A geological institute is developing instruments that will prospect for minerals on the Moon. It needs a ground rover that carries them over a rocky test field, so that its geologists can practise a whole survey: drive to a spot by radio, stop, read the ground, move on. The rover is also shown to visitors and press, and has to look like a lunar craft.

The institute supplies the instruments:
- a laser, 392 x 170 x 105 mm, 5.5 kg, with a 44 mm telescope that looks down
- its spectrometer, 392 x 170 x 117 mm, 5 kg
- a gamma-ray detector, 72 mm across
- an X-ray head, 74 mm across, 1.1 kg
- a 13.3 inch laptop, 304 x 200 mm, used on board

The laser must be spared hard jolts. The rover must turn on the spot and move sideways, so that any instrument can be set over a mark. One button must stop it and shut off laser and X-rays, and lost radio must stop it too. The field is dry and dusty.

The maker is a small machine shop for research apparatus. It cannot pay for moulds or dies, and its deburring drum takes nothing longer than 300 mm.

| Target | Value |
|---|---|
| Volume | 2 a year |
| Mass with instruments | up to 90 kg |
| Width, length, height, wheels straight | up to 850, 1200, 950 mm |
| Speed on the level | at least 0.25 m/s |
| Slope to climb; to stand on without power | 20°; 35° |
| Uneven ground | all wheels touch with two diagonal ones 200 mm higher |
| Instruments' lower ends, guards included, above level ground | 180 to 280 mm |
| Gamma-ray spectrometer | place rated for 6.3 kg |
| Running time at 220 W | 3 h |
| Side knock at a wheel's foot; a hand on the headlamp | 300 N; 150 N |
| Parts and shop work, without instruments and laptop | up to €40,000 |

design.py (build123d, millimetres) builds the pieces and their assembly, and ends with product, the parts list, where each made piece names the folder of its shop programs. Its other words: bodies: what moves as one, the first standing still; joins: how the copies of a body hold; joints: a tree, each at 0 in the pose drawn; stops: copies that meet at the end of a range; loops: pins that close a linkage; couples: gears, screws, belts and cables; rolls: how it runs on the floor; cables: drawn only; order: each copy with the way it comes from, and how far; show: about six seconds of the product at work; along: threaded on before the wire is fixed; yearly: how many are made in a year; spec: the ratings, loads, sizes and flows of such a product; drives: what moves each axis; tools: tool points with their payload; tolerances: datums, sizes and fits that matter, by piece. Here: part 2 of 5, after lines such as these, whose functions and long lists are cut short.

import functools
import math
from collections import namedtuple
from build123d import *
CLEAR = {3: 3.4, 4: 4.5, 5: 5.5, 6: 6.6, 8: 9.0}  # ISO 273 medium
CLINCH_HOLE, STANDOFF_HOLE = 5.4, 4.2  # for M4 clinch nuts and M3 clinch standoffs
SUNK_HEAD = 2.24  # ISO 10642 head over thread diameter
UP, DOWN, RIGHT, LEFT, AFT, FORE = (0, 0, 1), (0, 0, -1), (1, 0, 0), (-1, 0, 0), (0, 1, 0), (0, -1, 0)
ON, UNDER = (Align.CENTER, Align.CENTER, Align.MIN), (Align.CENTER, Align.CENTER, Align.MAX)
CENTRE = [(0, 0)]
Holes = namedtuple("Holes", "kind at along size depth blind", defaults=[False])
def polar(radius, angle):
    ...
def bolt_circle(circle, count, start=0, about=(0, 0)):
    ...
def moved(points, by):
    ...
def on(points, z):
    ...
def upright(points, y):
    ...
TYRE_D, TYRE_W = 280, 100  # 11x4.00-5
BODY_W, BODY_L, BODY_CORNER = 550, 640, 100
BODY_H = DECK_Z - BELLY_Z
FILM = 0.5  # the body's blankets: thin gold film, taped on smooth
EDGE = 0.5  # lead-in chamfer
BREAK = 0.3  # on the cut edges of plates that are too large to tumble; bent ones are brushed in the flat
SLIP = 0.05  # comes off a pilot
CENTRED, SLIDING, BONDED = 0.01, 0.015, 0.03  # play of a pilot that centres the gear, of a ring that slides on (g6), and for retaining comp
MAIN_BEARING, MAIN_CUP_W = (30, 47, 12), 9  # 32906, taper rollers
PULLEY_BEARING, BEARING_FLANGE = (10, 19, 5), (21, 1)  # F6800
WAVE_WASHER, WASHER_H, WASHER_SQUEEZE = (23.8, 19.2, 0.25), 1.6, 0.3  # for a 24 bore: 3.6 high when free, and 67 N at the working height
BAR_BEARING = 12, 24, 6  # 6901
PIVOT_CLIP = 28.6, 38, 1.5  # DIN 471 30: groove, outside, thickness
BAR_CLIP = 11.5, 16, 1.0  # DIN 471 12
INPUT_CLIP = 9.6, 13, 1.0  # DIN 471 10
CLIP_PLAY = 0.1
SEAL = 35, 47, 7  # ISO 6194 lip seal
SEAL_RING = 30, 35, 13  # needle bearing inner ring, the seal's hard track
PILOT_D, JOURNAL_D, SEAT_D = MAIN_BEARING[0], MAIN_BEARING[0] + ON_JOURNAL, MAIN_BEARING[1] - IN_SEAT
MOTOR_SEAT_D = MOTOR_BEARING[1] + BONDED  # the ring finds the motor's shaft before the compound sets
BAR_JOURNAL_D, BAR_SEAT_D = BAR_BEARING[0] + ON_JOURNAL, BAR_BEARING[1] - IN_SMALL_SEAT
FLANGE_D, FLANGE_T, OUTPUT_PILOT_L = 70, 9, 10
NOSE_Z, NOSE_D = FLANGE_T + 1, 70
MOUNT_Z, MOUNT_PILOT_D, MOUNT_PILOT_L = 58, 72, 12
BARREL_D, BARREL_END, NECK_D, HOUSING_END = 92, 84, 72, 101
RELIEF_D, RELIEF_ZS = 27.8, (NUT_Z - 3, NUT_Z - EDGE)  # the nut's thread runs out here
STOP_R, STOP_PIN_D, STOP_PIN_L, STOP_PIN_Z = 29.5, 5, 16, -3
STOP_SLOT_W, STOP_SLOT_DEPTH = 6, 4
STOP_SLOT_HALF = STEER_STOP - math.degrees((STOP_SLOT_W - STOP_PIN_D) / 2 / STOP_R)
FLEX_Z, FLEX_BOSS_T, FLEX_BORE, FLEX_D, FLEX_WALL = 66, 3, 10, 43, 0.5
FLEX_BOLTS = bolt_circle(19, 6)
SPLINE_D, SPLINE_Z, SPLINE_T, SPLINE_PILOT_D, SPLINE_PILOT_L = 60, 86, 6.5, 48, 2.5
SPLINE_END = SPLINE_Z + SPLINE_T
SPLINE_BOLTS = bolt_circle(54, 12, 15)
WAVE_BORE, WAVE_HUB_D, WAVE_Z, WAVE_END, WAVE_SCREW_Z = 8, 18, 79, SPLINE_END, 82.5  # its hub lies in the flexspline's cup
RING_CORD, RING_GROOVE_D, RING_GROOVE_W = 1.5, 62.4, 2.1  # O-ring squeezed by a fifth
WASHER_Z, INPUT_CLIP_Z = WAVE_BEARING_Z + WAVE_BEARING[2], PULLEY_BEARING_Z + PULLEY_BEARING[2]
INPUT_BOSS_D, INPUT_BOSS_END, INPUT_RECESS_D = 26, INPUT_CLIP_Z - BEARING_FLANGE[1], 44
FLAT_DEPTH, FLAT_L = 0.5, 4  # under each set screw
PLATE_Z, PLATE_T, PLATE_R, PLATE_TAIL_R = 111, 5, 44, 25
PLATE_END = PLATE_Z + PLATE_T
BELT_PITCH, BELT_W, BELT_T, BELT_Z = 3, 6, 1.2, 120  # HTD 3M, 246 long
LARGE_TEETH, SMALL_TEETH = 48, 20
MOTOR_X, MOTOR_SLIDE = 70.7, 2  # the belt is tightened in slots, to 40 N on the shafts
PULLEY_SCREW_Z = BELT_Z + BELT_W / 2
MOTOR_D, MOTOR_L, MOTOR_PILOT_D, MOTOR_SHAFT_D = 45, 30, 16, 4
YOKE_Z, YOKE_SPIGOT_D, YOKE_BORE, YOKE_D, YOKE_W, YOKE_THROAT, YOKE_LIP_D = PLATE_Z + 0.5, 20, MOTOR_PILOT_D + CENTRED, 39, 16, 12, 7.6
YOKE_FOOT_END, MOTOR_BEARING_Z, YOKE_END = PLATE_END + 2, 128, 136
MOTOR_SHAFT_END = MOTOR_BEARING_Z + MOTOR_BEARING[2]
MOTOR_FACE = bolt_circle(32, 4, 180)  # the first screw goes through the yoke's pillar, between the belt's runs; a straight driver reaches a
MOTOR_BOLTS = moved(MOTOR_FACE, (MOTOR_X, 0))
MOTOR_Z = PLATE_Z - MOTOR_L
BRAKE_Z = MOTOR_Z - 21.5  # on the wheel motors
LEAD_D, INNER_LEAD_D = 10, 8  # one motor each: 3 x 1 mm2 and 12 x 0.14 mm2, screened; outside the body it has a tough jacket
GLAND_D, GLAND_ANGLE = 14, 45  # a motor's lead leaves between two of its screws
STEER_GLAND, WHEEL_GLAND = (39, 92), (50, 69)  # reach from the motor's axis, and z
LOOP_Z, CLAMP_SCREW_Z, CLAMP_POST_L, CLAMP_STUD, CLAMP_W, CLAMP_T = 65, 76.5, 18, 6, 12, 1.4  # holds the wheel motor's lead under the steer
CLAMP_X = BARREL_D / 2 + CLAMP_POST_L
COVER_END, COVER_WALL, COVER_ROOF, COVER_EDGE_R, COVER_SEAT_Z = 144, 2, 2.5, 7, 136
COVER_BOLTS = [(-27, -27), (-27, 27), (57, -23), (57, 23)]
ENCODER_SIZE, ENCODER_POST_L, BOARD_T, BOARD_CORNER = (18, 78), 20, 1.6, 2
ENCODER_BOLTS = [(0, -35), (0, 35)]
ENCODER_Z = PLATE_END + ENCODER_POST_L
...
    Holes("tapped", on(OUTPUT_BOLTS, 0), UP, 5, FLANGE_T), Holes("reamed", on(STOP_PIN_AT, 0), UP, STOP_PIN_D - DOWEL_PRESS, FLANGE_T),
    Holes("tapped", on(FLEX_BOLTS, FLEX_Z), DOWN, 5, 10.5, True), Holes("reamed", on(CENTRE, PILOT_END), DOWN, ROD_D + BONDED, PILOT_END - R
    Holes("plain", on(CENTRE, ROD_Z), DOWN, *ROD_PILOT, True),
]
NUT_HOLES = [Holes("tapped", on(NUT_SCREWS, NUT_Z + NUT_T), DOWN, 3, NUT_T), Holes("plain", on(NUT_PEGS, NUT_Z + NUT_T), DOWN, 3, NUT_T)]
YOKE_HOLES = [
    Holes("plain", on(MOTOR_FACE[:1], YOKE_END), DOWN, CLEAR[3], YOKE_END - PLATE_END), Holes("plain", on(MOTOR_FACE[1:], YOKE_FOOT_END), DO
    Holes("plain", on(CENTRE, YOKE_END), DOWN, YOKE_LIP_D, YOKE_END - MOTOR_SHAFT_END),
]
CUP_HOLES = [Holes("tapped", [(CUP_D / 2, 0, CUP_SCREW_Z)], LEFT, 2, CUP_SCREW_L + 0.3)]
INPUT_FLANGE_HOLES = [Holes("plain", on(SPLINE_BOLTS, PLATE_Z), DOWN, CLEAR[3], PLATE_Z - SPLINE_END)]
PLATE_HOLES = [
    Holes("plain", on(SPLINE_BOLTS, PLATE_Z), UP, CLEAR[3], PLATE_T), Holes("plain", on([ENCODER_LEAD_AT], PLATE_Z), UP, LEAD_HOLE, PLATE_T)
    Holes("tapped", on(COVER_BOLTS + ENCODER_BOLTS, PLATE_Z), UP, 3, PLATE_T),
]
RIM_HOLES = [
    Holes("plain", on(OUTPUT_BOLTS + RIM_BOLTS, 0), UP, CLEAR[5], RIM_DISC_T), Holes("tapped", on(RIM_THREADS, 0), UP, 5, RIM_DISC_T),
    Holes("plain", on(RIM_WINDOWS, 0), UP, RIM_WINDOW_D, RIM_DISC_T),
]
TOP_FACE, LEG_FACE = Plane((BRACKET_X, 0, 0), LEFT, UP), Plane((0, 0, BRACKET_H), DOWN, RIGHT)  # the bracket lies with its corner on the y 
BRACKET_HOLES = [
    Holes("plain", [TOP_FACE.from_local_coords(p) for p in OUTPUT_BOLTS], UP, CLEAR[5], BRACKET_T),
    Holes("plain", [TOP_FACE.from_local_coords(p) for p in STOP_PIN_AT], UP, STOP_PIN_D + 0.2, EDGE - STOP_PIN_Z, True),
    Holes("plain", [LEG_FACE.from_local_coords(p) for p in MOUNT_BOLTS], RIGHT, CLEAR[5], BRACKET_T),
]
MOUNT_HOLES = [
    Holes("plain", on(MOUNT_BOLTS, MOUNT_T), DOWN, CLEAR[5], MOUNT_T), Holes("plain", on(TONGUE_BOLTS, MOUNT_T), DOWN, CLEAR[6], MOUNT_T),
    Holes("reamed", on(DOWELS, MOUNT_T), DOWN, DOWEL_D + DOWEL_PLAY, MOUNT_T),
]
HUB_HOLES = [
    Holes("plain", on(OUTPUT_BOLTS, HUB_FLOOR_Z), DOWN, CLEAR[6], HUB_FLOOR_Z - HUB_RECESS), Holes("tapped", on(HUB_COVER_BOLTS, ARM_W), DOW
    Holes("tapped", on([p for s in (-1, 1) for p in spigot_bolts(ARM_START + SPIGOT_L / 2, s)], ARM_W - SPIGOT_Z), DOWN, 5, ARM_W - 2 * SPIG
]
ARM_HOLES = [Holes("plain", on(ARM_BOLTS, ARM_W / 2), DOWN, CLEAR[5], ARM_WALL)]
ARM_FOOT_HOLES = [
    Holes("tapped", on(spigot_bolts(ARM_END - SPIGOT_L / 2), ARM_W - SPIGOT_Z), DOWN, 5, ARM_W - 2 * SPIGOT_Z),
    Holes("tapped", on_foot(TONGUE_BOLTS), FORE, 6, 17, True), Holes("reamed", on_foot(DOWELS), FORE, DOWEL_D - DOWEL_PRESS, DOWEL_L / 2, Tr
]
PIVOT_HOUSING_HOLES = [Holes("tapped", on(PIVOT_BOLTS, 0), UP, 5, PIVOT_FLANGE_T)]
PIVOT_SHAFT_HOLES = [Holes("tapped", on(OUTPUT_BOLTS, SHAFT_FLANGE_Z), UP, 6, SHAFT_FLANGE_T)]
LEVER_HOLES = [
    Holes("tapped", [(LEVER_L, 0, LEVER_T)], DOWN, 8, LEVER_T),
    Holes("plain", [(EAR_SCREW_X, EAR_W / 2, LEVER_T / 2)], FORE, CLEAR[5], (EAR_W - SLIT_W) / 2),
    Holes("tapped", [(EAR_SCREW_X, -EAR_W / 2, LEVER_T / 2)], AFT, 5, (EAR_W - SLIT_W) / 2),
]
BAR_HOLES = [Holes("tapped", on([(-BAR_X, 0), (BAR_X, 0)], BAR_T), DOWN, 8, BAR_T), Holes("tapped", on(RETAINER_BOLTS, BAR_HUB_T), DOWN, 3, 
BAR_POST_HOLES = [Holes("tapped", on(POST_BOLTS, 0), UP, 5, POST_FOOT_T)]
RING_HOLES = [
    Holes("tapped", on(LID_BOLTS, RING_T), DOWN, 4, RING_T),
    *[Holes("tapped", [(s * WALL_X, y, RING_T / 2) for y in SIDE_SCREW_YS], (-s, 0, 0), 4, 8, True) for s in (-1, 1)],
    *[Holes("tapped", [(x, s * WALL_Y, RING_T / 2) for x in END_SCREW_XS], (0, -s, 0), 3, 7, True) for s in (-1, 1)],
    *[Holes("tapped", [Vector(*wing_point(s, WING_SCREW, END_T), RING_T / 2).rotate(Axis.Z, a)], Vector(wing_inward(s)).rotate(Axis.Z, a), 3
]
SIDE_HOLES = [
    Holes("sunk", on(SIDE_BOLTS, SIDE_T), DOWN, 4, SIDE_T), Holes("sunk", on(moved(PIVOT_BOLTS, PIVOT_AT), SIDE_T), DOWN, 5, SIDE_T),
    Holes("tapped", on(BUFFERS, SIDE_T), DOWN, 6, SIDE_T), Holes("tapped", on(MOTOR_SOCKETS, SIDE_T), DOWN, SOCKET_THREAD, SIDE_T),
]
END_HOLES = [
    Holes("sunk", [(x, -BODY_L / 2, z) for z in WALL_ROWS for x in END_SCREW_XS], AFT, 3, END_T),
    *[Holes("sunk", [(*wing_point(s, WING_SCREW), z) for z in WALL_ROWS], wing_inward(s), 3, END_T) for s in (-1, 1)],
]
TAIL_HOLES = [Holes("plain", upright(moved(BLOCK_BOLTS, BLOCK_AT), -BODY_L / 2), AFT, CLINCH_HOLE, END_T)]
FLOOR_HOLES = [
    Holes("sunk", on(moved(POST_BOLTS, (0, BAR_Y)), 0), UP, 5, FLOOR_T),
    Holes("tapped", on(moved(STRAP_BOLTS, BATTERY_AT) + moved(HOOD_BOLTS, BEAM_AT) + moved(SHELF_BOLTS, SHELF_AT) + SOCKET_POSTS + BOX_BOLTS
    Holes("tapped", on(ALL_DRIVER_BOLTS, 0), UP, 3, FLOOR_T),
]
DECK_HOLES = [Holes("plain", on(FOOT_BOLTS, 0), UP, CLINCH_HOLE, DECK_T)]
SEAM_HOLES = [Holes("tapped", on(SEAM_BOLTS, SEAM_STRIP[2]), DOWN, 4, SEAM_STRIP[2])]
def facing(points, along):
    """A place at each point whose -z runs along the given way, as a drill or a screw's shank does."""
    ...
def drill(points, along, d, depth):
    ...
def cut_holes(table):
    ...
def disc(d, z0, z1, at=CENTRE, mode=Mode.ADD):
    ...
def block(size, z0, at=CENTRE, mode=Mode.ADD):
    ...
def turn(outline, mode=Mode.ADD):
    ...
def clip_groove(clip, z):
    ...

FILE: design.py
def lead_in(d, z, along, at=CENTRE):
    with Locations(*facing(on(at, z), along)):
        Cone(d / 2 - EDGE, d / 2 + EDGE, 2 * EDGE, align=UNDER, mode=Mode.SUBTRACT)


def seat(d, thick):
    """A bore through a plate, with a lead-in at both mouths."""
    disc(d, 0, thick, mode=Mode.SUBTRACT)
    lead_in(d, 0, UP)
    lead_in(d, thick, DOWN)


def rounded(points, radius):
    with BuildSketch() as sketch:
        Polygon(*points, align=None)
        fillet(sketch.vertices(), radius)
    return sketch.sketch


def teardrop(large, small, distance):
    """Two circles and their common tangents: the large one at the origin, the small one along +x."""
    angle = math.degrees(math.acos((large - small) / distance))
    (ax, ay), (bx, by) = polar(large, angle), moved([polar(small, angle)], (distance, 0))[0]
    with BuildSketch() as sketch:
        with BuildLine():
            ThreePointArc((ax, ay), (-large, 0), (ax, -ay))
            Line((ax, -ay), (bx, -by))
            ThreePointArc((bx, -by), (distance + small, 0), (bx, by))
            Line((bx, by), (ax, ay))
        make_face()
    return sketch.sketch


def slots(points, length, width):
    with BuildSketch() as sketch:
        with Locations(*points):
            SlotOverall(length, width)
    return sketch.sketch


def folded(points, thick, radius):
    """The section of a bent strip: one face runs through the points, and the metal lies to their left."""
    face = [Vector(p) for p in points]
    ways = [(b - a).normalized() for a, b in zip(face, face[1:])]
    lefts = [Vector(-w.Y, w.X) for w in [ways[0], *ways, ways[-1]]]
    back = [p + (a + b) * (thick / (1 + a.dot(b))) for p, a, b in zip(face, lefts, lefts[1:])]
    with BuildSketch() as sketch:
        Polygon(*face, *reversed(back), align=None)
        for k in range(1, len(face) - 1):
            inner, outer = (back[k], face[k]) if ways[k - 1].cross(ways[k]).Z > 0 else (face[k], back[k])
            fillet(sketch.vertices().sort_by_distance(inner)[0], radius)
            fillet(sketch.vertices().sort_by_distance(outer)[0], radius + thick)
    return sketch.sketch


def raise_from(sketch, z0, z1, mode=Mode.ADD):
    extrude(Pos(0, 0, z0) * sketch, z1 - z0, dir=UP, mode=mode)


def break_edges(plate, thick, size=BREAK):
    """Chamfers the outline of a flat or bent plate on both faces: every sharp edge but those across its thickness."""
    faces = plate.faces()

    def sharp(edge):
        a, b = (face.normal_at(edge @ 0.5) for face in faces if edge in face.edges())
        return a.get_angle(b) > 45

    if size:
        chamfer([edge for edge in plate.edges() if sharp(edge) and abs(edge.length - thick) > 0.01], size)


def turned_piece(outline, holes=()):
    with BuildPart() as piece:
        turn(outline)
        cut_holes(holes)
    return piece.part


# ================================================================ standard parts
def hex_socket(across_flats, top, depth):
    with BuildSketch(Plane.XY.offset(top)) as socket:
        RegularPolygon(across_flats / 2, 6, major_radius=False)
    extrude(socket.sketch, -depth, mode=Mode.SUBTRACT)


@functools.cache
def make_cap_screw(d, length):
    head, key = {3: (5.5, 2.5), 4: (7, 3), 5: (8.5, 4), 6: (10, 5), 8: (13, 6)}[d]
    with BuildPart() as screw:
        turn([(0, -length), (d, -length, 0.1 * d), (d, 0), (head, 0), (head, d, 0.08 * d), (0, d)])
        hex_socket(key, d, 0.55 * d)
    return screw.part


@functools.cache
def make_button_screw(d, length):
    head, key = {3: (5.7, 2), 4: (7.6, 2.5), 5: (9.5, 3), 6: (10.5, 4), 8: (14, 5)}[d]
    high = 0.55 * d
    with BuildPart() as screw:
        turn([(0, -length), (d, -length, 0.1 * d), (d, 0), (head, 0), (head, 0.15 * high), (0.85 * head, 0.55 * high), (0.5 * head, high), (0, high)])
        hex_socket(key, high, 0.6 * high)
    return screw.part


@functools.cache
def make_sunk_screw(d, length):
    head, key = SUNK_HEAD * d, {3: 2, 4: 2.5, 5: 3}[d]
    with BuildPart() as screw:
        turn([(0, -length), (d, -length, 0.1 * d), (d, (d - head) / 2), (head, 0), (0, 0)])
        hex_socket(key, 0, 0.4 * d)
    return screw.part


@functools.cache
def make_set_screw(d, length):
    with BuildPart() as screw:
        turn([(0, -length), (d, -length, 0.12 * d), (d, 0), (0, 0)])
        hex_socket(d / 2, 0, 0.6 * d)
    return screw.part


def make_tapping_screw():
    with BuildPart() as screw:
        turn([(0, -9.5), (0.6, -9.5), (2.9, -7.2), (2.9, 0), (5.5, 0), (5.5, 1.4), (3.6, 2.4), (0, 2.4)])
        block((3, 0.7, 1.2), 1.2, mode=Mode.SUBTRACT)
        block((0.7, 3, 1.2), 1.2, mode=Mode.SUBTRACT)
    return screw.part


def make_nut(d, across_flats, high):
    with BuildPart() as nut:
        with BuildSketch():
            RegularPolygon(across_flats / 2, 6, major_radius=False)
            Circle(d / 2, mode=Mode.SUBTRACT)
        extrude(amount=high)
    return nut.part


def make_hex_post(d, across_flats, length, stud):
    with BuildPart() as post:
        with BuildSketch():
            RegularPolygon(across_flats / 2, 6, major_radius=False)
        extrude(amount=length)
        disc(d, -stud, 0)
        drill(on(CENTRE, length), DOWN, d, 2.5 * d)
    return post.part


def make_standoff():
    return turned_piece([(3, 0), (STANDOFF_HOLE, 0), (STANDOFF_HOLE, BOARD_POST_L), (3, BOARD_POST_L)])


def race_d(bearing):
    return bearing[0] + 0.32 * (bearing[1] - bearing[0])


def raceway(bearing, play=0):
    """The groove in the inner ring that the balls run in."""
    d, wide = race_d(bearing) + play, bearing[2]
    return [(d, 0.3 * wide), (d - 0.2 * wide, 0.4 * wide), (d - 0.2 * wide, 0.6 * wide), (d, 0.7 * wide)]


def make_inner_ring(bearing):
    return turned_piece([(bearing[0], 0, 0.3), (race_d(bearing), 0), *raceway(bearing), (race_d(bearing), bearing[2]), (bearing[0], bearing[2], 0.3)])


def make_outer_ring(bearing):
    """With its balls and its two shields, which lie under the faces."""
    bore, outside, wide = bearing
    race, shield = race_d(bearing) + 0.1, outside - 0.32 * (outside - bore)
    return turned_piece([
        (race, 0.3), (shield, 0.3), (shield, 0), (outside, 0, 0.3), (outside, wide, 0.3), (shield, wide), (shield, wide - 0.3), (race, wide - 0.3), *raceway(bearing, 0.1)[::-1],
    ])


def cup_race(z, play=0):
    return 40.2 + 0.42 * z - play, z


def make_taper_cup():
    """Its back face lies on z = 0."""
    return turned_piece([cup_race(0), (MAIN_BEARING[1], 0, 0.3), (MAIN_BEARING[1], MAIN_CUP_W, 0.3), cup_race(MAIN_CUP_W)])


def make_taper_cone():
    """With its rollers and their cage."""
    bore, _, wide = MAIN_BEARING
    return turned_piece([(bore, 0, 0.3), (34, 0), (34, 1), cup_race(1, 0.1), cup_race(MAIN_CUP_W, 0.1), (43, 10.5), (38, 10.5), (38, wide), (bore, wide, 0.3)])


def make_seal_ring():
    bore, outside, wide = SEAL_RING
    return turned_piece([(bore, 0, 0.3), (outside, 0), (outside, wide - 2), (outside - 1.4, wide), (bore, wide, 0.3)])


def make_flanged_outer_ring(bearing):
    outside, thick = BEARING_FLANGE
    with BuildPart() as ring:
        add(make_outer_ring(bearing))
        turn([(bearing[1] - 1, bearing[2] - thick), (outside, bearing[2] - thick), (outside, bearing[2]), (bearing[1] - 1, bearing[2])])
    return ring.part


def make_wave_washer():
    """Three waves, drawn a little into the ring that they press on."""
    outside, bore, thick = WAVE_WASHER
    rise = WASHER_H + WASHER_SQUEEZE - thick
    with BuildPart() as washer:
        with BuildLine(mode=Mode.PRIVATE) as rims:
            for d in (bore, outside):
                Spline(*[(*polar(d / 2, a), rise * (1 + polar(1, 3 * a)[0]) / 2 - WASHER_SQUEEZE) for a in range(0, 360, 15)], periodic=True)
        extrude(Face.make_surface_from_curves(*rims.edges()), thick, dir=UP)
    return washer.part


def make_circlip(clip):
    groove, outside, thick = clip
    with BuildPart() as ring:
        with BuildSketch():
            Circle((groove + outside) / 4 + 1)
            with Locations((groove / 2 + (outside - groove) / 4, 0)):
                Rectangle((outside - groove) / 2, groove / 2.5)
            Circle(groove / 2, mode=Mode.SUBTRACT)
            Rectangle(outside, groove / 12, align=(Align.MIN, Align.CENTER), mode=Mode.SUBTRACT)
        extrude(amount=thick)
    return ring.part


def make_lip_seal():
    bore, outside, wide = SEAL
    return turned_piece([(bore, 0), (outside, 0), (outside, wide, EDGE), (outside - 3, wide), (outside - 3, 1.5), (bore + 4, 1.5), (bore + 3, 6), (bore, 5.5), (bore, 4.5), (bore + 2, 1.5), (bore, 0.5)])


def make_o_ring():
    """Drawn round, in the middle of the groove that squeezes it."""
    with BuildPart() as ring:
        with BuildSketch(Plane.XZ):
            with Locations(((SPLINE_D + RING_GROOVE_D) / 4, 0)):
                Circle(RING_CORD / 2)
        revolve(axis=Axis.Z)
    return ring.part


def make_key():
    with BuildPart() as key:
        raise_from(slots(CENTRE, KEY_L, KEY_W), 0, KEY_W)
    return key.part


def make_rod_end():
    with BuildPart() as end:
        Cylinder(EYE_D / 2, EYE_W)
        with Locations(Plane.YZ.offset(EYE_D / 2 - 3)):
            Cone(EYE_W / 2 - 0.5, EYE_SHANK_D / 2, 7, align=ON)
        with Locations(Plane.YZ.offset(EYE_L)):
            Cylinder(EYE_SHANK_D / 2, EYE_L - EYE_D / 2 - 4, align=UNDER)
        Sphere(BALL_D / 2 + SLIP, mode=Mode.SUBTRACT)
        drill([(EYE_L, 0, 0)], LEFT, 8, EYE_THREAD)
    return end.part


def make_rod_end_ball():
    with BuildPart() as ball:
        Sphere(BALL_D / 2)
        Cylinder(BALL_D, BALL_W, mode=Mode.INTERSECT)
        Hole(4)
    return ball.part


def make_stud(d, length):
    return turned_piece([(0, -length), (d, -length, 0.6), (d, 0, 0.6), (0, 0)])


def make_pin(d, length, edge):
    return turned_piece([(0, 0), (d, 0, edge), (d, length, edge), (0, length)])


def make_clinch_nut():
    return turned_piece([(4, -0.9), (CLINCH_HOLE, -0.9), (CLINCH_HOLE, 0), (7.9, 0), (7.9, 2), (4, 2)])


def make_grommet(hole, bore, thick):
    return turned_piece([
        (bore, -thick - 1.5), (hole + 1.6, -thick - 1.5, 0.8), (hole + 1.6, -thick), (hole, -thick), (hole, 0), (hole + 4, 0), (hole + 4, 2, 1), (bore, 2),
    ])


# ================================================================ actuator
def stop_slot():
    with BuildSketch() as slot:
        with BuildLine(mode=Mode.PRIVATE) as path:
            CenterArc((0, 0), STOP_R, 180 - STOP_SLOT_HALF, 2 * STOP_SLOT_HALF)
        SlotArc(path.edge(), STOP_SLOT_W)
    return slot.sketch


def make_actuator_housing():
    with BuildPart() as housing:
        turn(HOUSING)
        raise_from(stop_slot(), NOSE_Z, NOSE_Z + STOP_SLOT_DEPTH, Mode.SUBTRACT)
        cut_holes(HOUSING_HOLES)
    return housing.part


def make_output_shaft():
    with BuildPart() as shaft:
        turn(OUTPUT_SHAFT)
        turn([(RELIEF_D, z) for z in RELIEF_ZS] + [(BARREL_D, z) for z in reversed(RELIEF_ZS)], Mode.SUBTRACT)
        cut_holes(OUTPUT_HOLES)
    return shaft.part


def make_bearing_nut():
    return turned_piece(BEARING_NUT, NUT_HOLES)


def make_flexspline():
    inside = FLEX_D - 2 * FLEX_WALL
    with BuildPart() as cup:
        turn([
            (FLEX_BORE, FLEX_Z, EDGE), (27, FLEX_Z), (27, FLEX_Z + 2), (FLEX_D, FLEX_Z + 2), (FLEX_D, SPLINE_END), (inside, SPLINE_END),
            (inside, FLEX_Z + FLEX_BOSS_T), (FLEX_BORE, FLEX_Z + FLEX_BOSS_T),
        ])
        drill(on(FLEX_BOLTS, FLEX_Z), UP, CLEAR[5], FLEX_BOSS_T)
    return cup.part


def make_circular_spline():
    with BuildPart() as ring:
        turn([
            (FLEX_D + 0.4, SPLINE_Z - SPLINE_PILOT_L), (SPLINE_PILOT_D, SPLINE_Z - SPLINE_PILOT_L), (SPLINE_PILOT_D, SPLINE_Z),
            (SPLINE_D - CENTRED, SPLINE_Z, EDGE), (SPLINE_D - CENTRED, SPLINE_END), (FLEX_D + 0.4, SPLINE_END),
        ])
        drill(on(SPLINE_BOLTS, SPLINE_Z), UP, CLEAR[3], SPLINE_T)
    return ring.part


def make_wave_generator():
    with BuildPart() as cam:
        disc(WAVE_HUB_D, WAVE_Z, WAVE_END)
        disc(FLEX_D - 2 * FLEX_WALL - 0.2, SPLINE_Z, SPLINE_END - EDGE)
        disc(WAVE_BORE, WAVE_Z, WAVE_END, mode=Mode.SUBTRACT)
        lead_in(WAVE_BORE, WAVE_END, DOWN)
        drill([(0, 0, WAVE_SCREW_Z)], LEFT, 3, WAVE_HUB_D)
    return cam.part


def make_input_shaft():
    with BuildPart() as shaft:
        turn(INPUT_SHAFT)
        clip_groove(INPUT_CLIP, INPUT_CLIP_Z - CLIP_PLAY)
        for d, z in INPUT_FLATS:
            block((2, d, FLAT_L), z - FLAT_L / 2, [(FLAT_DEPTH - d / 2 - 1, 0)], Mode.SUBTRACT)
    return shaft.part


def make_input_flange():
    return turned_piece(INPUT_FLANGE, INPUT_FLANGE_HOLES)


def make_bearing_spacer():
    return turned_piece(BEARING_SPACER)


def make_magnet_cup():
    return turned_piece(MAGNET_CUP, CUP_HOLES)


def cap_outline(inset=0):
    return teardrop(PLATE_R - inset, PLATE_TAIL_R - inset, MOTOR_X)


def yoke_slot():
    return slots([(MOTOR_X, 0)], YOKE_SPIGOT_D + 0.2 + MOTOR_SLIDE, YOKE_SPIGOT_D + 0.2)


def motor_screw_slots():
    return slots(MOTOR_BOLTS, CLEAR[3] + MOTOR_SLIDE, CLEAR[3])


def make_motor_plate():
    with BuildPart() as plate:
        raise_from(cap_outline(), PLATE_Z, PLATE_END)
        disc(INPUT_BOSS_D, PLATE_Z, PLATE_END, mode=Mode.SUBTRACT)
        lead_in(INPUT_BOSS_D, PLATE_Z, UP)
        raise_from(yoke_slot(), PLATE_Z, PLATE_END, Mode.SUBTRACT)
        raise_from(motor_screw_slots(), PLATE_Z, PLATE_END, Mode.SUBTRACT)
        cut_holes(PLATE_HOLES)
    return plate.part


def yoke_outline():
    """The plan of the pillar, and of the arm that reaches from it over the pulley."""
    with BuildSketch() as outline:
        Circle(YOKE_W / 2)
        Rectangle(YOKE_D / 2, YOKE_W, align=(Align.MAX, Align.CENTER))
        Circle(YOKE_D / 2, mode=Mode.INTERSECT)
    return outline.sketch


def make_pulley_yoke():
    with BuildPart() as yoke:
        turn([(0, YOKE_Z), (YOKE_SPIGOT_D, YOKE_Z, 0.3), (YOKE_SPIGOT_D, PLATE_END), (YOKE_D, PLATE_END), (YOKE_D, YOKE_FOOT_END), (0, YOKE_FOOT_END)])
        raise_from(yoke_outline(), YOKE_FOOT_END, YOKE_END)
        block((2 * YOKE_THROAT, YOKE_D, MOTOR_BEARING_Z - YOKE_FOOT_END), YOKE_FOOT_END, mode=Mode.SUBTRACT)
        turn([(0, YOKE_Z), (YOKE_BORE + 0.6, YOKE_Z), (YOKE_BORE, YOKE_Z + 0.3), (YOKE_BORE, YOKE_FOOT_END), (0, YOKE_FOOT_END)], Mode.SUBTRACT)
        disc(MOTOR_SEAT_D, MOTOR_BEARING_Z, MOTOR_SHAFT_END, mode=Mode.SUBTRACT)
        cut_holes(YOKE_HOLES)
    return yoke.part


def gland_point(reach, z):
    return *polar(reach, GLAND_ANGLE), z


def motor_gland(reach, z):
    """The gland that grips a motor's lead, with its boot against kinks."""
    root = MOTOR_D / 2 - 2
    with Locations(*facing([gland_point(root, z)], gland_point(1, 0))):
        Cylinder(GLAND_D / 2, 10, align=UNDER)
        Cone(LEAD_D / 2 + EDGE, GLAND_D / 2 - EDGE, reach - root, align=UNDER)


def motor_case():
    disc(MOTOR_D, MOTOR_Z, PLATE_Z)
    disc(MOTOR_PILOT_D, PLATE_Z, PLATE_Z + 1.5)
    disc(38, MOTOR_Z + 9, PLATE_Z - 8, mode=Mode.SUBTRACT)
    disc(MOTOR_SHAFT_D + 0.1, MOTOR_Z + 7, PLATE_END, mode=Mode.SUBTRACT)
    drill(on(MOTOR_FACE, PLATE_Z), DOWN, 3, 6.5)


def make_motor_stator():
    with BuildPart() as stator:
        motor_case()
        chamfer(stator.edges().sort_by(Axis.Z)[0], 1.5)
        motor_gland(*STEER_GLAND)
    return stator.part


def make_wheel_motor_stator():
    with BuildPart() as stator:
        motor_case()
    return stator.part


def make_wheel_brake():
    with BuildPart() as brake:
        turn([(0, BRAKE_Z), (MOTOR_D, BRAKE_Z, 1.5), (MOTOR_D, MOTOR_Z, EDGE), (0, MOTOR_Z)])
        motor_gland(*WHEEL_GLAND)
    return brake.part


def make_motor_rotor():
    with BuildPart() as rotor:
        turn([(0, MOTOR_Z + 7.5), (MOTOR_SHAFT_D, MOTOR_Z + 7.5), (MOTOR_SHAFT_D, MOTOR_SHAFT_END, 0.3), (0, MOTOR_SHAFT_END)])
        disc(37, MOTOR_Z + 9.2, PLATE_Z - 8.2)
        block((2, MOTOR_SHAFT_D, FLAT_L), PULLEY_SCREW_Z - FLAT_L / 2, [(MOTOR_SHAFT_D / 2 - FLAT_DEPTH + 1, 0)], Mode.SUBTRACT)
    return rotor.part


def make_loop_clamp():
    with BuildPart() as clamp:
        with BuildSketch(Plane.XZ):
            with Locations((CLAMP_X, LOOP_Z)):
                Rectangle(CLAMP_T, CLAMP_SCREW_Z + 4 - LOOP_Z, align=Align.MIN)
            with Locations((MOTOR_X, LOOP_Z)):
                Circle(MOTOR_X - CLAMP_X)
                Circle(LEAD_D / 2, mode=Mode.SUBTRACT)
        extrude(amount=CLAMP_W / 2, both=True)
        drill([(CLAMP_X, 0, CLAMP_SCREW_Z)], RIGHT, CLEAR[4], CLAMP_T)
    return clamp.part


def pulley_radius(teeth):
    return teeth * BELT_PITCH / (2 * math.pi) - 0.38  # the cords lie 0.38 over the tips


def toothed_rim(teeth):
    with BuildSketch() as rim:
        Circle(pulley_radius(teeth))
        with PolarLocations(pulley_radius(teeth) - 0.3, teeth):
            Circle(0.9, mode=Mode.SUBTRACT)
    return rim.sketch

def make_large_pulley():
    with BuildPart() as pulley:
        raise_from(toothed_rim(LARGE_TEETH), BELT_Z - 1, BELT_Z + BELT_W + 1)
        disc(PULLEY_BEARING[0] + CENTRED, PLATE_END, ENCODER_Z, mode=Mode.SUBTRACT)
        drill(on(CENTRE, PULLEY_SCREW_Z), LEFT, 3, pulley_radius(LARGE_TEETH))
    return pulley.part


def make_small_pulley():
    flange = 2 * pulley_radius(SMALL_TEETH) + 4
    with BuildPart() as pulley:
        disc(flange, BELT_Z - 1.3, BELT_Z - EDGE)
        raise_from(toothed_rim(SMALL_TEETH), BELT_Z - EDGE, BELT_Z + BELT_W + EDGE)
        disc(flange, BELT_Z + BELT_W + EDGE, BELT_Z + BELT_W + 1.3)
        disc(MOTOR_SHAFT_D + 0.02, PLATE_END, ENCODER_Z, mode=Mode.SUBTRACT)
        drill(on(CENTRE, PULLEY_SCREW_Z), RIGHT, 3, pulley_radius(SMALL_TEETH))
    return pulley.part


def make_belt():
    large, small = pulley_radius(LARGE_TEETH), pulley_radius(SMALL_TEETH)
    with BuildPart() as belt:  # its back, without the teeth
        raise_from(teardrop(large + BELT_T, small + BELT_T, MOTOR_X), BELT_Z, BELT_Z + BELT_W)
        raise_from(teardrop(large, small, MOTOR_X), BELT_Z, BELT_Z + BELT_W, Mode.SUBTRACT)
    return belt.part


def make_belt_cover():
    with BuildPart() as room:
        raise_from(cap_outline(COVER_WALL), PLATE_END, COVER_END - COVER_ROOF)
        fillet(room.edges().group_by(Axis.Z)[-1], COVER_EDGE_R - COVER_WALL)
        disc(11, PLATE_END, COVER_END, COVER_BOLTS, Mode.SUBTRACT)
    with BuildPart() as cover:
        raise_from(cap_outline(), PLATE_END, COVER_END)
        fillet(cover.edges().group_by(Axis.Z)[-1], COVER_EDGE_R)
        add(room.part, mode=Mode.SUBTRACT)
        drill(on(COVER_BOLTS, PLATE_END), UP, CLEAR[3], COVER_END - PLATE_END)
        drill(on(COVER_BOLTS, COVER_END), DOWN, 6.4, COVER_END - COVER_SEAT_Z)
    return cover.part


def circuit_board(size, bolts):
    with BuildPart() as board:
        with BuildSketch():
            RectangleRounded(*size, BOARD_CORNER)
            with Locations(*bolts):
                Circle(1.6, mode=Mode.SUBTRACT)
        extrude(amount=BOARD_T)
    return board.part


def make_encoder_board():
    return circuit_board(ENCODER_SIZE, ENCODER_BOLTS)


def blanket_section(row, grow, folds=(0,), phase=0):
    """A ring of corners round barrel and motor, each pushed out by its crease."""
    large, small, reach, sag = (*row, 0)[1:5]
    half = [(reach, small, a) for a in (11, 33, 52, 69)] + [(0, large, 82.5 + 15 * k) for k in range(7)]
    half = [(Vector(x + min(0, polar(sag, a)[0]), 0) + Vector(polar(r + grow, a)), a) for x, r, a in half]
    half[4:4] = [(half[3][0] + (half[4][0] - half[3][0]) * f, 75) for f in (1 / 3, 2 / 3)]
    ring = half + [(Vector(p.X, -p.Y), -a) for p, a in reversed(half)]
    return [p + Vector(polar(folds[(k + phase) % len(folds)], a)) for k, (p, a) in enumerate(ring)]


def wrapped(rows, grow=0):
    """What a blanket encloses: flat facets from ring to ring. Its rims and its waist lie smooth."""
    rings = []
    for k, row in enumerate(rows):
        creased = 0 < k < len(rows) - 1 and row not in WAIST
        rings.append([p + Vector(0, 0, row[0]) for p in blanket_section(row, grow, FOLDS if creased else (0,), 3 * k)])
    facets = [rings[0], rings[-1]]
    for low, high in zip(rings, rings[1:]):
        for k in range(len(low)):
            a, b, c, d = low[k - 1], low[k], high[k], high[k - 1]
            facets += [(a, b, c), (a, c, d)] if k % 2 else [(a, b, d), (b, c, d)]
    return Solid(Shell([Face(Wire.make_polygon(facet)) for facet in facets]))


def cuffs(grow=0, beyond=0):
    """What the steering blanket wraps where the mount's tongue and the two leads leave it."""
    with BuildPart() as wraps:
        for y in (CUFF_ROOT, CUFF_END + beyond):
            with BuildSketch(Plane.XZ.offset(-y)):
                lean = CUFF_LEAN * (CUFF_END - y)
                left, right, low, high = CUFF_X[0] - lean - grow, CUFF_X[1] + grow, CUFF_Z[0] - grow, CUFF_Z[1] + lean + grow
                Polygon((left, low - 3 * lean), (right, low - lean / 2), (right, high - lean), (left, high + lean), align=None)
        loft(ruled=True)
        # for each lead: its side, the root, the end and what lies past it, the width, x and z at the end, and how the middle drifts in x and z as the cuff widens
        for side, root, end, past, wide, at, drift in (
            (-1, CUFF_ROOT, LOOP_CUFF_END, grow, LOOP_CUFF_D, (MOTOR_X, LOOP_Z), (-1, 0.6)),
            (1, CUFF_ROOT, CUFF_END, beyond, CUFF_D, (MOTOR_X, LOOP_Z), (-0.7, 0.3)),
            (1, 2 * CUFF_ROOT, CUFF_END, beyond, CUFF_D, (TONGUE_X, STEER_GLAND[1]), (0, -0.5)),
        ):
            for y in (root, end + past):
                with BuildSketch(Plane.XZ.offset(-side * y)):
                    lean = CUFF_LEAN * (end - y)
                    with Locations(Vector(at) + Vector(drift) * lean):
                        RegularPolygon(wide / 2 + lean + grow, 6, major_radius=False)
            loft(ruled=True)
    return wraps.part


def make_cap_blanket(rows):
    with BuildPart() as blanket:
        add(wrapped([*rows[:-1], (COVER_END + BLANKET_T, *rows[-1][1:])], BLANKET_T), clean=False)
        add(wrapped(rows), clean=False, mode=Mode.SUBTRACT)
    return blanket.part


def make_drive_blanket():
    with BuildPart() as blanket:
        add(wrapped(DRIVE_ROWS, BLANKET_T), clean=False)
        add(wrapped(DRIVE_ROWS), clean=False, mode=Mode.SUBTRACT)
    return blanket.part


def loop_hole(side):
    return [Holes("plain", [(MOTOR_X, side * (LOOP_CUFF_END + BLANKET_T), LOOP_Z)], (0, -side, 0), LOOP_HOLE_D, BLANKET_T)]


@functools.cache
def make_steering_blanket():
    with BuildPart() as blanket:
        add([wrapped(STEER_ROWS, BLANKET_T), cuffs(BLANKET_T)], clean=False)
        add([wrapped(STEER_ROWS), cuffs()], clean=False, mode=Mode.SUBTRACT)
        cut_holes(loop_hole(-1))
    return blanket.part


def make_mirrored_steering_blanket():
    return mirror(make_steering_blanket(), Plane.XZ)


def make_blanket_tie():
    with BuildPart() as tie:
        with BuildSketch(Plane.XY.offset(TIE_Z)):
            Polygon(*blanket_section(WAIST[0], BLANKET_T + TIE_T), align=None)
            with Locations((MOTOR_X + WAIST[0][2] + 3, 0)):
                Rectangle(5, 6)
            Polygon(*blanket_section(WAIST[0], BLANKET_T), align=None, mode=Mode.SUBTRACT)
        extrude(amount=TIE_W)
    return tie.part


# ================================================================ wheel and bracket
def tyre_section(half, closing):
    """A smooth crown through one half's points and their mirror images, closed by straight lines."""
    across = [(r, -z) for r, z in reversed(half[1:])] + half
    with BuildSketch(Plane.XZ) as section:
        with BuildLine():
            Spline(*across)
            Polyline(across[-1], closing, (closing[0], -closing[1]), across[0])
        make_face()
    return section.sketch


def tread_lug(side, shift, start, end, slant):
    """One block of the chevron tread: the crown's ring within a slanted prism."""
    rise = (end - start) * math.tan(math.radians(slant))
    with BuildPart() as lug:
        revolve(Rot(0, 0, -30) * tyre_section(TREAD, TREAD_ROOT), Axis.Z, 60)
        with BuildSketch(Plane.YZ):
            Polygon((shift, side * start), (shift + LUG_L, side * start), (shift + LUG_L + rise, side * end), (shift + rise, side * end), align=None)
        extrude(amount=TYRE_D, dir=RIGHT, mode=Mode.INTERSECT)
    return lug.part


def make_tyre():
    """Carcass and foam filling as one solid."""
    lugs = [(side, tread_lug(side, *row)) for side in (-1, 1) for row in LUG_ROWS]
    with BuildPart() as tyre:
        revolve(tyre_section(CARCASS, (TYRE_BORE / 2, RIM_W / 2)), Axis.Z)
        add([lug.rotate(Axis.Z, 360 * (k + side / 4) / TREAD_PITCHES, transform=True) for side, lug in lugs for k in range(TREAD_PITCHES)], clean=False)
    return tyre.part


def make_rim_half():
    return turned_piece(RIM_HALF, RIM_HOLES)


def bracket_outline(length):
    with BuildSketch() as outline:
        Circle(BRACKET_W / 2)
        Rectangle(length, BRACKET_W, align=(Align.MIN, Align.CENTER))
    return outline.sketch


def bracket_top_outline(length):
    with BuildSketch() as outline:
        add(bracket_outline(length))
        split(bisect_by=Plane.YZ.offset(-BRACKET_END))
        Rectangle(TAB_END, TAB_W, align=(Align.MAX, Align.CENTER))
        fillet([v for v in outline.vertices().group_by(Axis.X)[1] if abs(v.Y) < TAB_W], 6)
        fillet(outline.vertices().group_by(Axis.X)[0], 3)
    return outline.sketch


def make_wheel_bracket():
    with BuildPart() as bracket:
        extrude(TOP_FACE * bracket_top_outline(BRACKET_X), BRACKET_T, dir=UP)
        with Locations((BRACKET_X + BRACKET_END, 0, TAB_T)):
            Box(TAB_END, BRACKET_W, BRACKET_T, align=(Align.MIN, Align.CENTER, Align.MIN), mode=Mode.SUBTRACT)
        extrude(LEG_FACE * bracket_outline(BRACKET_H), BRACKET_T, dir=RIGHT)
        fillet(bracket.edges().filter_by(Axis.Y).sort_by_distance((0, 0, 0))[0], BRACKET_EDGE_R)
        for face, d in ((TOP_FACE, PILOT_D), (LEG_FACE, MOUNT_PILOT_D)):
            with Locations(face):
                Cylinder(d / 2, BRACKET_T, align=ON, mode=Mode.SUBTRACT)
                Cone(d / 2 + EDGE, d / 2, EDGE, align=ON, mode=Mode.SUBTRACT)
        cut_holes(BRACKET_HOLES)
    return bracket.part


# ================================================================ rocker
def mount_outline():
    """The ring, and the tongue that flares into it: along a tangent on its far side."""
    radius, near, far = BARREL_D / 2, TONGUE_X - TONGUE_W / 2, TONGUE_X + TONGUE_W / 2
    tangent = polar(radius, math.degrees(math.atan2(CUFF_END, far) - math.acos(radius / math.hypot(far, CUFF_END))))
    with BuildSketch() as outline:
        with BuildLine():
            ThreePointArc(polar(radius, TONGUE_ROOT), (0, -radius), tangent)
            FilletPolyline(tangent, (far, CUFF_END), (far, TONGUE_END), (near, TONGUE_END), (near, CUFF_END + 8), polar(radius, TONGUE_ROOT), radius=6)
        make_face()
    return outline.sketch


def make_steering_mount():
    with BuildPart() as mount:
        raise_from(mount_outline(), 0, MOUNT_T)
        seat(MOUNT_PILOT_D, MOUNT_T)
        cut_holes(MOUNT_HOLES)
        lead_in(DOWEL_D, 0, UP, DOWELS)
        lead_in(DOWEL_D, MOUNT_T, DOWN, DOWELS)
    return mount.part


def arm_strip(start, end, high, sides=(1,)):
    with BuildSketch() as strip:
        for side in sides:
            Polygon(*[on_arm(u, v * side, side) for u, v in ((start, -high / 2), (end, -high / 2), (end, high / 2), (start, high / 2))], align=None)
    return strip.sketch


def hub_outline(inset=0):
    with BuildSketch() as outline:
        with Locations(Rot(0, 0, -ARM_SLOPE)):
            Circle(HUB_R - inset)
        add(arm_strip(0, ARM_START - inset, SPIGOT_H - 2 * inset, (-1, 1)))
        fillet(outline.vertices().filter_by(lambda v: abs(math.hypot(v.X, v.Y) - HUB_R + inset) < 0.01), 5.5 + inset)
    return outline.sketch


def spigots(root, tip, sides=(1,)):
    """What goes into the arms' tubes. It is as high as its boss, whose two sides are the shoulders that the tube seats on."""
    half, out = SPIGOT_H / 2, math.copysign(1, tip - root)
    flank = [(root, half), (tip - out, half), (tip, half - 1)]
    with BuildSketch() as sketch:
        for side in sides:
            corners = flank + [(u, -v) for u, v in reversed(flank)]
            Polygon(*[on_arm(u, -side * out * v, side) for u, v in corners], align=None)
    return sketch.sketch


def hub_spigots():
    return spigots(ARM_START, ARM_START + SPIGOT_L, (-1, 1))


def foot_spigot():
    return spigots(ARM_END, ARM_END - SPIGOT_L)


def make_rocker_hub():
    with BuildPart() as hub:
        raise_from(hub_outline(), 0, ARM_W)
        raise_from(hub_spigots(), SPIGOT_Z, ARM_W - SPIGOT_Z)
        disc(FLANGE_D, 0, HUB_RECESS, mode=Mode.SUBTRACT)
        lead_in(FLANGE_D, 0, UP)
        disc(HUB_POCKET_D, HUB_FLOOR_Z, ARM_W, mode=Mode.SUBTRACT)
        cut_holes(HUB_HOLES)
    return hub.part


def make_hub_cover():
    with BuildPart() as cover:
        raise_from(hub_outline(1), 0, HUB_COVER_T)
        drill(on(HUB_COVER_BOLTS, 0), UP, CLEAR[3], HUB_COVER_T)
    return cover.part


def make_rocker_arm():
    with BuildPart() as arm:
        with BuildSketch(Plane.YZ.offset(ARM_START)):
            Rectangle(ARM_H, ARM_W)
            Rectangle(ARM_H - 2 * ARM_WALL, ARM_W - 2 * ARM_WALL, mode=Mode.SUBTRACT)
        extrude(amount=ARM_END - ARM_START)
        cut_holes(ARM_HOLES)
    return arm.part


def make_arm_tie():
    high, wide, over = ARM_H / 2, ARM_W / 2, ARM_W / 2 + LEAD_D
    with BuildSketch() as bundle:
        Polygon((-high, -wide), (high, -wide), (high, wide), (LEAD_SPREAD + 2, over), (-LEAD_SPREAD - 2, over), (-high, wide), align=None)
    with BuildSketch() as band:
        offset(bundle.sketch, TIE_T)
        with Locations((0, over + 2.5)):
            Rectangle(6, 5)
        add(bundle.sketch, mode=Mode.SUBTRACT)
    with BuildPart() as tie:
        extrude(Plane.YZ * band.sketch, TIE_W / 2, both=True)
    return tie.part


def arm_foot_outline():
    half = SPIGOT_H / 2
    level = (on_arm(0, half)[1] - FOOT_Y) / math.sin(math.radians(ARM_SLOPE))  # how far along the arm its top comes down to the tongue's seat
    with BuildSketch() as outline:
        Polygon(
            on_arm(level, half), on_arm(ARM_END, half), on_arm(ARM_END, -half), on_arm(FOOT_HEEL, -half), (FOOT_END, FOOT_Y - FOOT_TOE), (FOOT_END, FOOT_Y), align=None,
        )
    return outline.sketch


def foot_pad_outline():
    with BuildSketch() as outline:
        add(arm_foot_outline())
        split(bisect_by=Plane.YZ.offset(FOOT_PAD_START))
    return outline.sketch


def make_arm_foot():
    with BuildPart() as foot:
        raise_from(arm_foot_outline(), 0, ARM_W)
        raise_from(foot_pad_outline(), FOOT_PAD_Z, ARM_W - FOOT_PAD_Z)
        raise_from(foot_spigot(), SPIGOT_Z, ARM_W - SPIGOT_Z)
        cut_holes(ARM_FOOT_HOLES)
    return foot.part


def make_buffer_post():
    return turned_piece(BUFFER_POST)


def make_rocker_buffer():
    return turned_piece([(BUFFER_POST_D, 0), (BUFFER_D, 0), (BUFFER_D, BUFFER_L), (BUFFER_POST_D, BUFFER_L)])


# ================================================================ pivots and differential
def make_pivot_housing():
    return turned_piece(PIVOT_HOUSING, PIVOT_HOUSING_HOLES)


KEY_SEAT = Plane((LEVER_BORE / 2 - KEY_DEPTH, 0, LEVER_Z + LEVER_T / 2), x_dir=UP, z_dir=RIGHT)


def key_slot():
    return KEY_SEAT * slots(CENTRE, KEY_L, KEY_W)


def make_pivot_shaft():
    with BuildPart() as shaft:
        turn(PIVOT_SHAFT)
        clip_groove(PIVOT_CLIP, PIVOT_L + CLIP_PLAY)
        extrude(key_slot(), KEY_W, mode=Mode.SUBTRACT)
        cut_holes(PIVOT_SHAFT_HOLES)
    return shaft.part


def lever_outline():
    with BuildSketch() as outline:
        add(teardrop(LEVER_BOSS_R, LEVER_EYE_R, LEVER_L))
        Rectangle(-EAR_X, EAR_W, align=(Align.MAX, Align.CENTER))
        fillet(outline.vertices().filter_by_position(Axis.X, -LEVER_BOSS_R, -EAR_W / 2), 5.5)
    return outline.sketch


def make_differential_lever():
    keyway = LEVER_BORE / 2 + KEYWAY_DEPTH
    with BuildPart() as lever:
        raise_from(lever_outline(), 0, LEVER_T)
        seat(LEVER_BORE, LEVER_T)
        block((keyway, KEY_W, LEVER_T), 0, [(keyway / 2, 0)], Mode.SUBTRACT)
        block((-EAR_X, SLIT_W, LEVER_T), 0, [(EAR_X / 2, 0)], Mode.SUBTRACT)
        cut_holes(LEVER_HOLES)
    return lever.part


def bar_outline():
    with BuildSketch() as outline:
        for angle in (0, 180):
            add(teardrop(BAR_HUB_R, BAR_EYE_R, BAR_X), rotation=angle)
    return outline.sketch


def make_differential_bar():
    with BuildPart() as bar:
        raise_from(bar_outline(), 0, BAR_T)
        disc(2 * BAR_HUB_R, BAR_T, BAR_HUB_T)
        disc(BAR_SEAT_D, BAR_HUB_T - 2 * BAR_BEARING[2], BAR_HUB_T, mode=Mode.SUBTRACT)
        lead_in(BAR_SEAT_D, BAR_HUB_T, DOWN)
        Hole(BAR_LIP_D / 2)
        raise_from(slots(BAR_SLOTS, *BAR_SLOT), 0, BAR_T, Mode.SUBTRACT)
        cut_holes(BAR_HOLES)
    return bar.part


def make_bar_post():
    with BuildPart() as post:
        turn(BAR_POST)
        clip_groove(BAR_CLIP, POST_CLIP_Z)
        cut_holes(BAR_POST_HOLES)
    return post.part


def make_bearing_retainer():
    with BuildPart() as retainer:
        disc(2 * BAR_HUB_R, 0, RETAINER_T)
        Hole(BAR_LIP_D / 2)
        drill(on(RETAINER_BOLTS, 0), UP, CLEAR[3], RETAINER_T)
    return retainer.part


# ================================================================ body
def inside_walls(inset):
    """The plan of the room between the walls, drawn in by inset."""
    x, y = WALL_X - inset, WALL_Y - inset
    slant = (BODY_W + BODY_L) / 2 - BODY_CORNER - (END_T + inset) * math.sqrt(2)
    quarter = [(x, slant - x), (slant - y, y)]
    half = quarter + [(-u, v) for u, v in reversed(quarter)]
    return rounded(half + [(-u, -v) for u, v in half], 6)


def make_frame_ring():
    with BuildPart() as ring:
        raise_from(inside_walls(0), 0, RING_T)
        raise_from(inside_walls(RING_W), 0, RING_T, Mode.SUBTRACT)
        cut_holes(RING_HOLES)
    return ring.part


def side_outline():
    with BuildSketch() as outline:
        Rectangle(SIDE_L, BODY_H, align=(Align.CENTER, Align.MIN))
    return outline.sketch


def side_pockets():
    with BuildSketch() as pockets:
        with Locations(*SIDE_POCKETS):
            RectangleRounded(*SIDE_POCKET, 9)
    return pockets.sketch


def make_side_plate(device_hole):
    with BuildPart() as plate:
        raise_from(side_outline(), 0, SIDE_T)
        break_edges(plate, SIDE_T)
        raise_from(side_pockets(), 0, SIDE_POCKET_DEPTH, Mode.SUBTRACT)
        drill(on([PIVOT_AT], 0), UP, PIVOT_D, SIDE_T)
        lead_in(PIVOT_D, 0, UP, [PIVOT_AT])
        cut_holes([*SIDE_HOLES, device_hole])
    return plate.part


def side_blanket(device_at, device_d):
    with BuildPart() as blanket:
        raise_from(side_outline(), 0, FILM)
        drill(on([PIVOT_AT], 0), UP, PIVOT_FLANGE_D, FILM)
        drill(on(BUFFERS, 0), UP, BUFFER_D + 2, FILM)
        drill(on(MOTOR_SOCKETS, 0), UP, SOCKET_FLANGE[0] + 2, FILM)
        drill(on([device_at], 0), UP, device_d, FILM)
    return blanket.part


def make_left_blanket():
    return side_blanket(BUTTON_AT, PANEL_D + 8)


def make_right_blanket():
    return side_blanket(ANTENNA_AT, ANTENNA_D)


def end_line(wing):
    return [wing_point(-1, wing), wing_point(-1, 0), wing_point(1, 0), wing_point(1, wing)]


def end_panel(devices, hole, edge):
    with BuildPart() as panel:
        raise_from(folded(end_line(WING_L), END_T, END_BEND_R), 0, BODY_H)
        break_edges(panel, END_T, edge)
        drill(upright(devices, -BODY_L / 2), AFT, hole, END_T)
        cut_holes(END_HOLES)
    return panel.part


def end_blanket(devices, hole):
    with BuildPart() as blanket:
        raise_from(folded(end_line(WING_L + END_T)[::-1], FILM, END_BEND_R + END_T), 0, BODY_H)
        drill(upright(devices, -BODY_L / 2), FORE, hole, FILM)
    return blanket.part


def make_nose_panel(edge=BREAK):
    return end_panel(LAMPS, LAMP_D + 0.3, edge)


def block_window(size, room):
    """Where the fuse block passes the tail."""
    with BuildSketch(Plane.XZ.offset(BODY_L / 2)) as window:
        with Locations(BLOCK_AT):
            RectangleRounded(size[0] + 2 * room, size[1] + 2 * room, 3)
    return window.sketch


def make_tail_panel(edge=BREAK):
    with BuildPart() as panel:
        add(end_panel(TAIL_DEVICES, PANEL_HOLE, edge))
        extrude(block_window(BLOCK, 0.5), END_T, dir=AFT, mode=Mode.SUBTRACT)
        cut_holes(TAIL_HOLES)
    return panel.part


def make_nose_blanket():
    return end_blanket(LAMPS, LAMP_D + 4)


def make_tail_blanket():
    with BuildPart() as blanket:
        add(end_blanket(TAIL_DEVICES, PANEL_D + 8))
        extrude(block_window(BLOCK_FLANGE, 1), FILM, dir=FORE, mode=Mode.SUBTRACT)
    return blanket.part


def make_floor():
    with BuildPart() as floor:
        raise_from(inside_walls(LID_GAP), 0, FLOOR_T)
        break_edges(floor, FLOOR_T)
        drill(on(LID_BOLTS + moved(GAMMA_BOLTS, GAMMA_AT) + moved(XRAY_BOLTS, XRAY_AT), 0), UP, CLEAR[4], FLOOR_T)
        for at, d in ((GAMMA_AT, GAMMA_D + 1), (XRAY_AT, XRAY_D + 2), (BEAM_AT, SWAY_HOLE_D)):
            drill(on([at], 0), UP, d, FLOOR_T)
        cut_holes(FLOOR_HOLES)
    return floor.part


def deck_half(end, inset, holes):
    """The plan of the front (-1) or the rear (1) half, with those of the holes that lie in it."""
    with BuildSketch() as plan:
        add(inside_walls(inset))
        with Locations((0, end * (BODY_L + LID_GAP) / 2)):
            Rectangle(2 * BODY_W, BODY_L, mode=Mode.INTERSECT)
        for points, d in holes:
            with Locations(*points):
                Circle(d / 2, mode=Mode.SUBTRACT)
    return plan.sketch


DECK_ISOLATORS = moved(ISOLATORS, (0, BASE_Y))


def make_front_deck():
    with BuildPart() as deck:
        raise_from(deck_half(-1, LID_GAP, [(LID_BOLTS + SEAM_BOLTS, CLEAR[4]), ([MAST_AT], MAST_D + MAST_PLAY), (GROMMETS, GROMMET_HOLE)]), 0, DECK_T)
        cut_holes(DECK_HOLES)
    return deck.part


def make_rear_deck():
    holes = [(LID_BOLTS + SEAM_BOLTS, CLEAR[4]), (DECK_ISOLATORS, CLEAR[8]), ([BEAM_AT], SWAY_HOLE_D), (GROMMETS, GROMMET_HOLE)]
    with BuildPart() as deck:
        raise_from(deck_half(1, LID_GAP, holes), 0, DECK_T)
    return deck.part


def make_seam_strip():
    with BuildPart() as strip:
        with BuildSketch():
            RectangleRounded(*SEAM_STRIP[:2], 6)
        extrude(amount=SEAM_STRIP[2])
        cut_holes(SEAM_HOLES)
    return strip.part

def make_deck_blanket(end):
    holes = [(LID_BOLTS + SEAM_BOLTS, 9), (DECK_ISOLATORS, ISOLATOR_D + 2), ([BEAM_AT], SWAY_HOLE_D), (GROMMETS, GROMMET_HOLE + 5)]
    with BuildPart() as blanket:
        raise_from(deck_half(end, -2, holes), 0, FILM)
        block((FOOT_BASE + 1, FOOT_BASE + 1, FILM), 0, [SPARE_FOOT_AT], Mode.SUBTRACT)
        block((STEP_END + FOOT_BASE / 2 + 1, FOOT_BASE + 1, FILM), 0, moved([MAST_AT], ((STEP_END - FOOT_BASE / 2) / 2, 0)), Mode.SUBTRACT)
        block((LAPTOP_PAD[0] + 1, LAPTOP_PAD[1] + 1, FILM), 0, LAPTOP_PADS, Mode.SUBTRACT)
    return blanket.part


# ================================================================ panel devices: z outward from the panel's face
def make_blue_lamp():
    return turned_piece([(0, -18), (LAMP_D, -18), (LAMP_D, 0), (11, 0), (11, 1.5), (9, 2.5), (6, 4.5), (0, 5.5)])


PANEL_DEVICE_L = 42


def panel_device():
    turn([(0, -PANEL_DEVICE_L), (18, -PANEL_DEVICE_L), (18, -18), (PANEL_D, -18), (PANEL_D, 0), (28, 0), (28, 4, 1), (0, 4)])


def make_stop_switch():
    with BuildPart() as switch:
        panel_device()
        drill(on(CENTRE, 4), DOWN, 14.1, 12)
    return switch.part


def make_stop_button():
    return turned_piece([(0, -3), (14, -3), (14, 16), (30, 17), (30, 22), (22, 25), (0, 26)])


def make_main_switch():
    with BuildPart() as switch:
        panel_device()
        disc(20, 4, 9)
        block((6, 26, 12), 8)
    return switch.part


def make_fuse_holder():
    with BuildPart() as holder:
        panel_device()
        turn([(0, 4), (20, 4), (19, 16, 1), (0, 16)])
    return holder.part


def make_key_switch():
    with BuildPart() as switch:  # with its key in
        panel_device()
        disc(18, 4, 7)
        block((2.4, 20, 22), 6)
    return switch.part


def make_charging_socket():
    with BuildPart() as socket:
        panel_device()
        drill(on(CENTRE, 4), DOWN, 16, 12)
        disc(13, -8, 2)
        drill(on(bolt_circle(7, 3), 2), DOWN, 2.6, 10)  # the contacts lie at the bottom of the insulator
    return socket.part


def make_socket_cap():
    return turned_piece([(16, -4), (16, 4), (26, 4), (26, 8, 1.5), (0, 8), (0, 2), (13, 2), (13, -4)])


def make_warning_lamp():
    with BuildPart() as lamp:
        panel_device()
        turn([(0, 4), (26, 4), (24, 16, 3), (0, 18)])
    return lamp.part


def make_instrument_socket():
    nose, high = OUTLET_NOSE
    with BuildPart() as socket:
        panel_device()
        turn([(0, 4), (nose, 4), (nose, high, EDGE), (0, high)])
    return socket.part
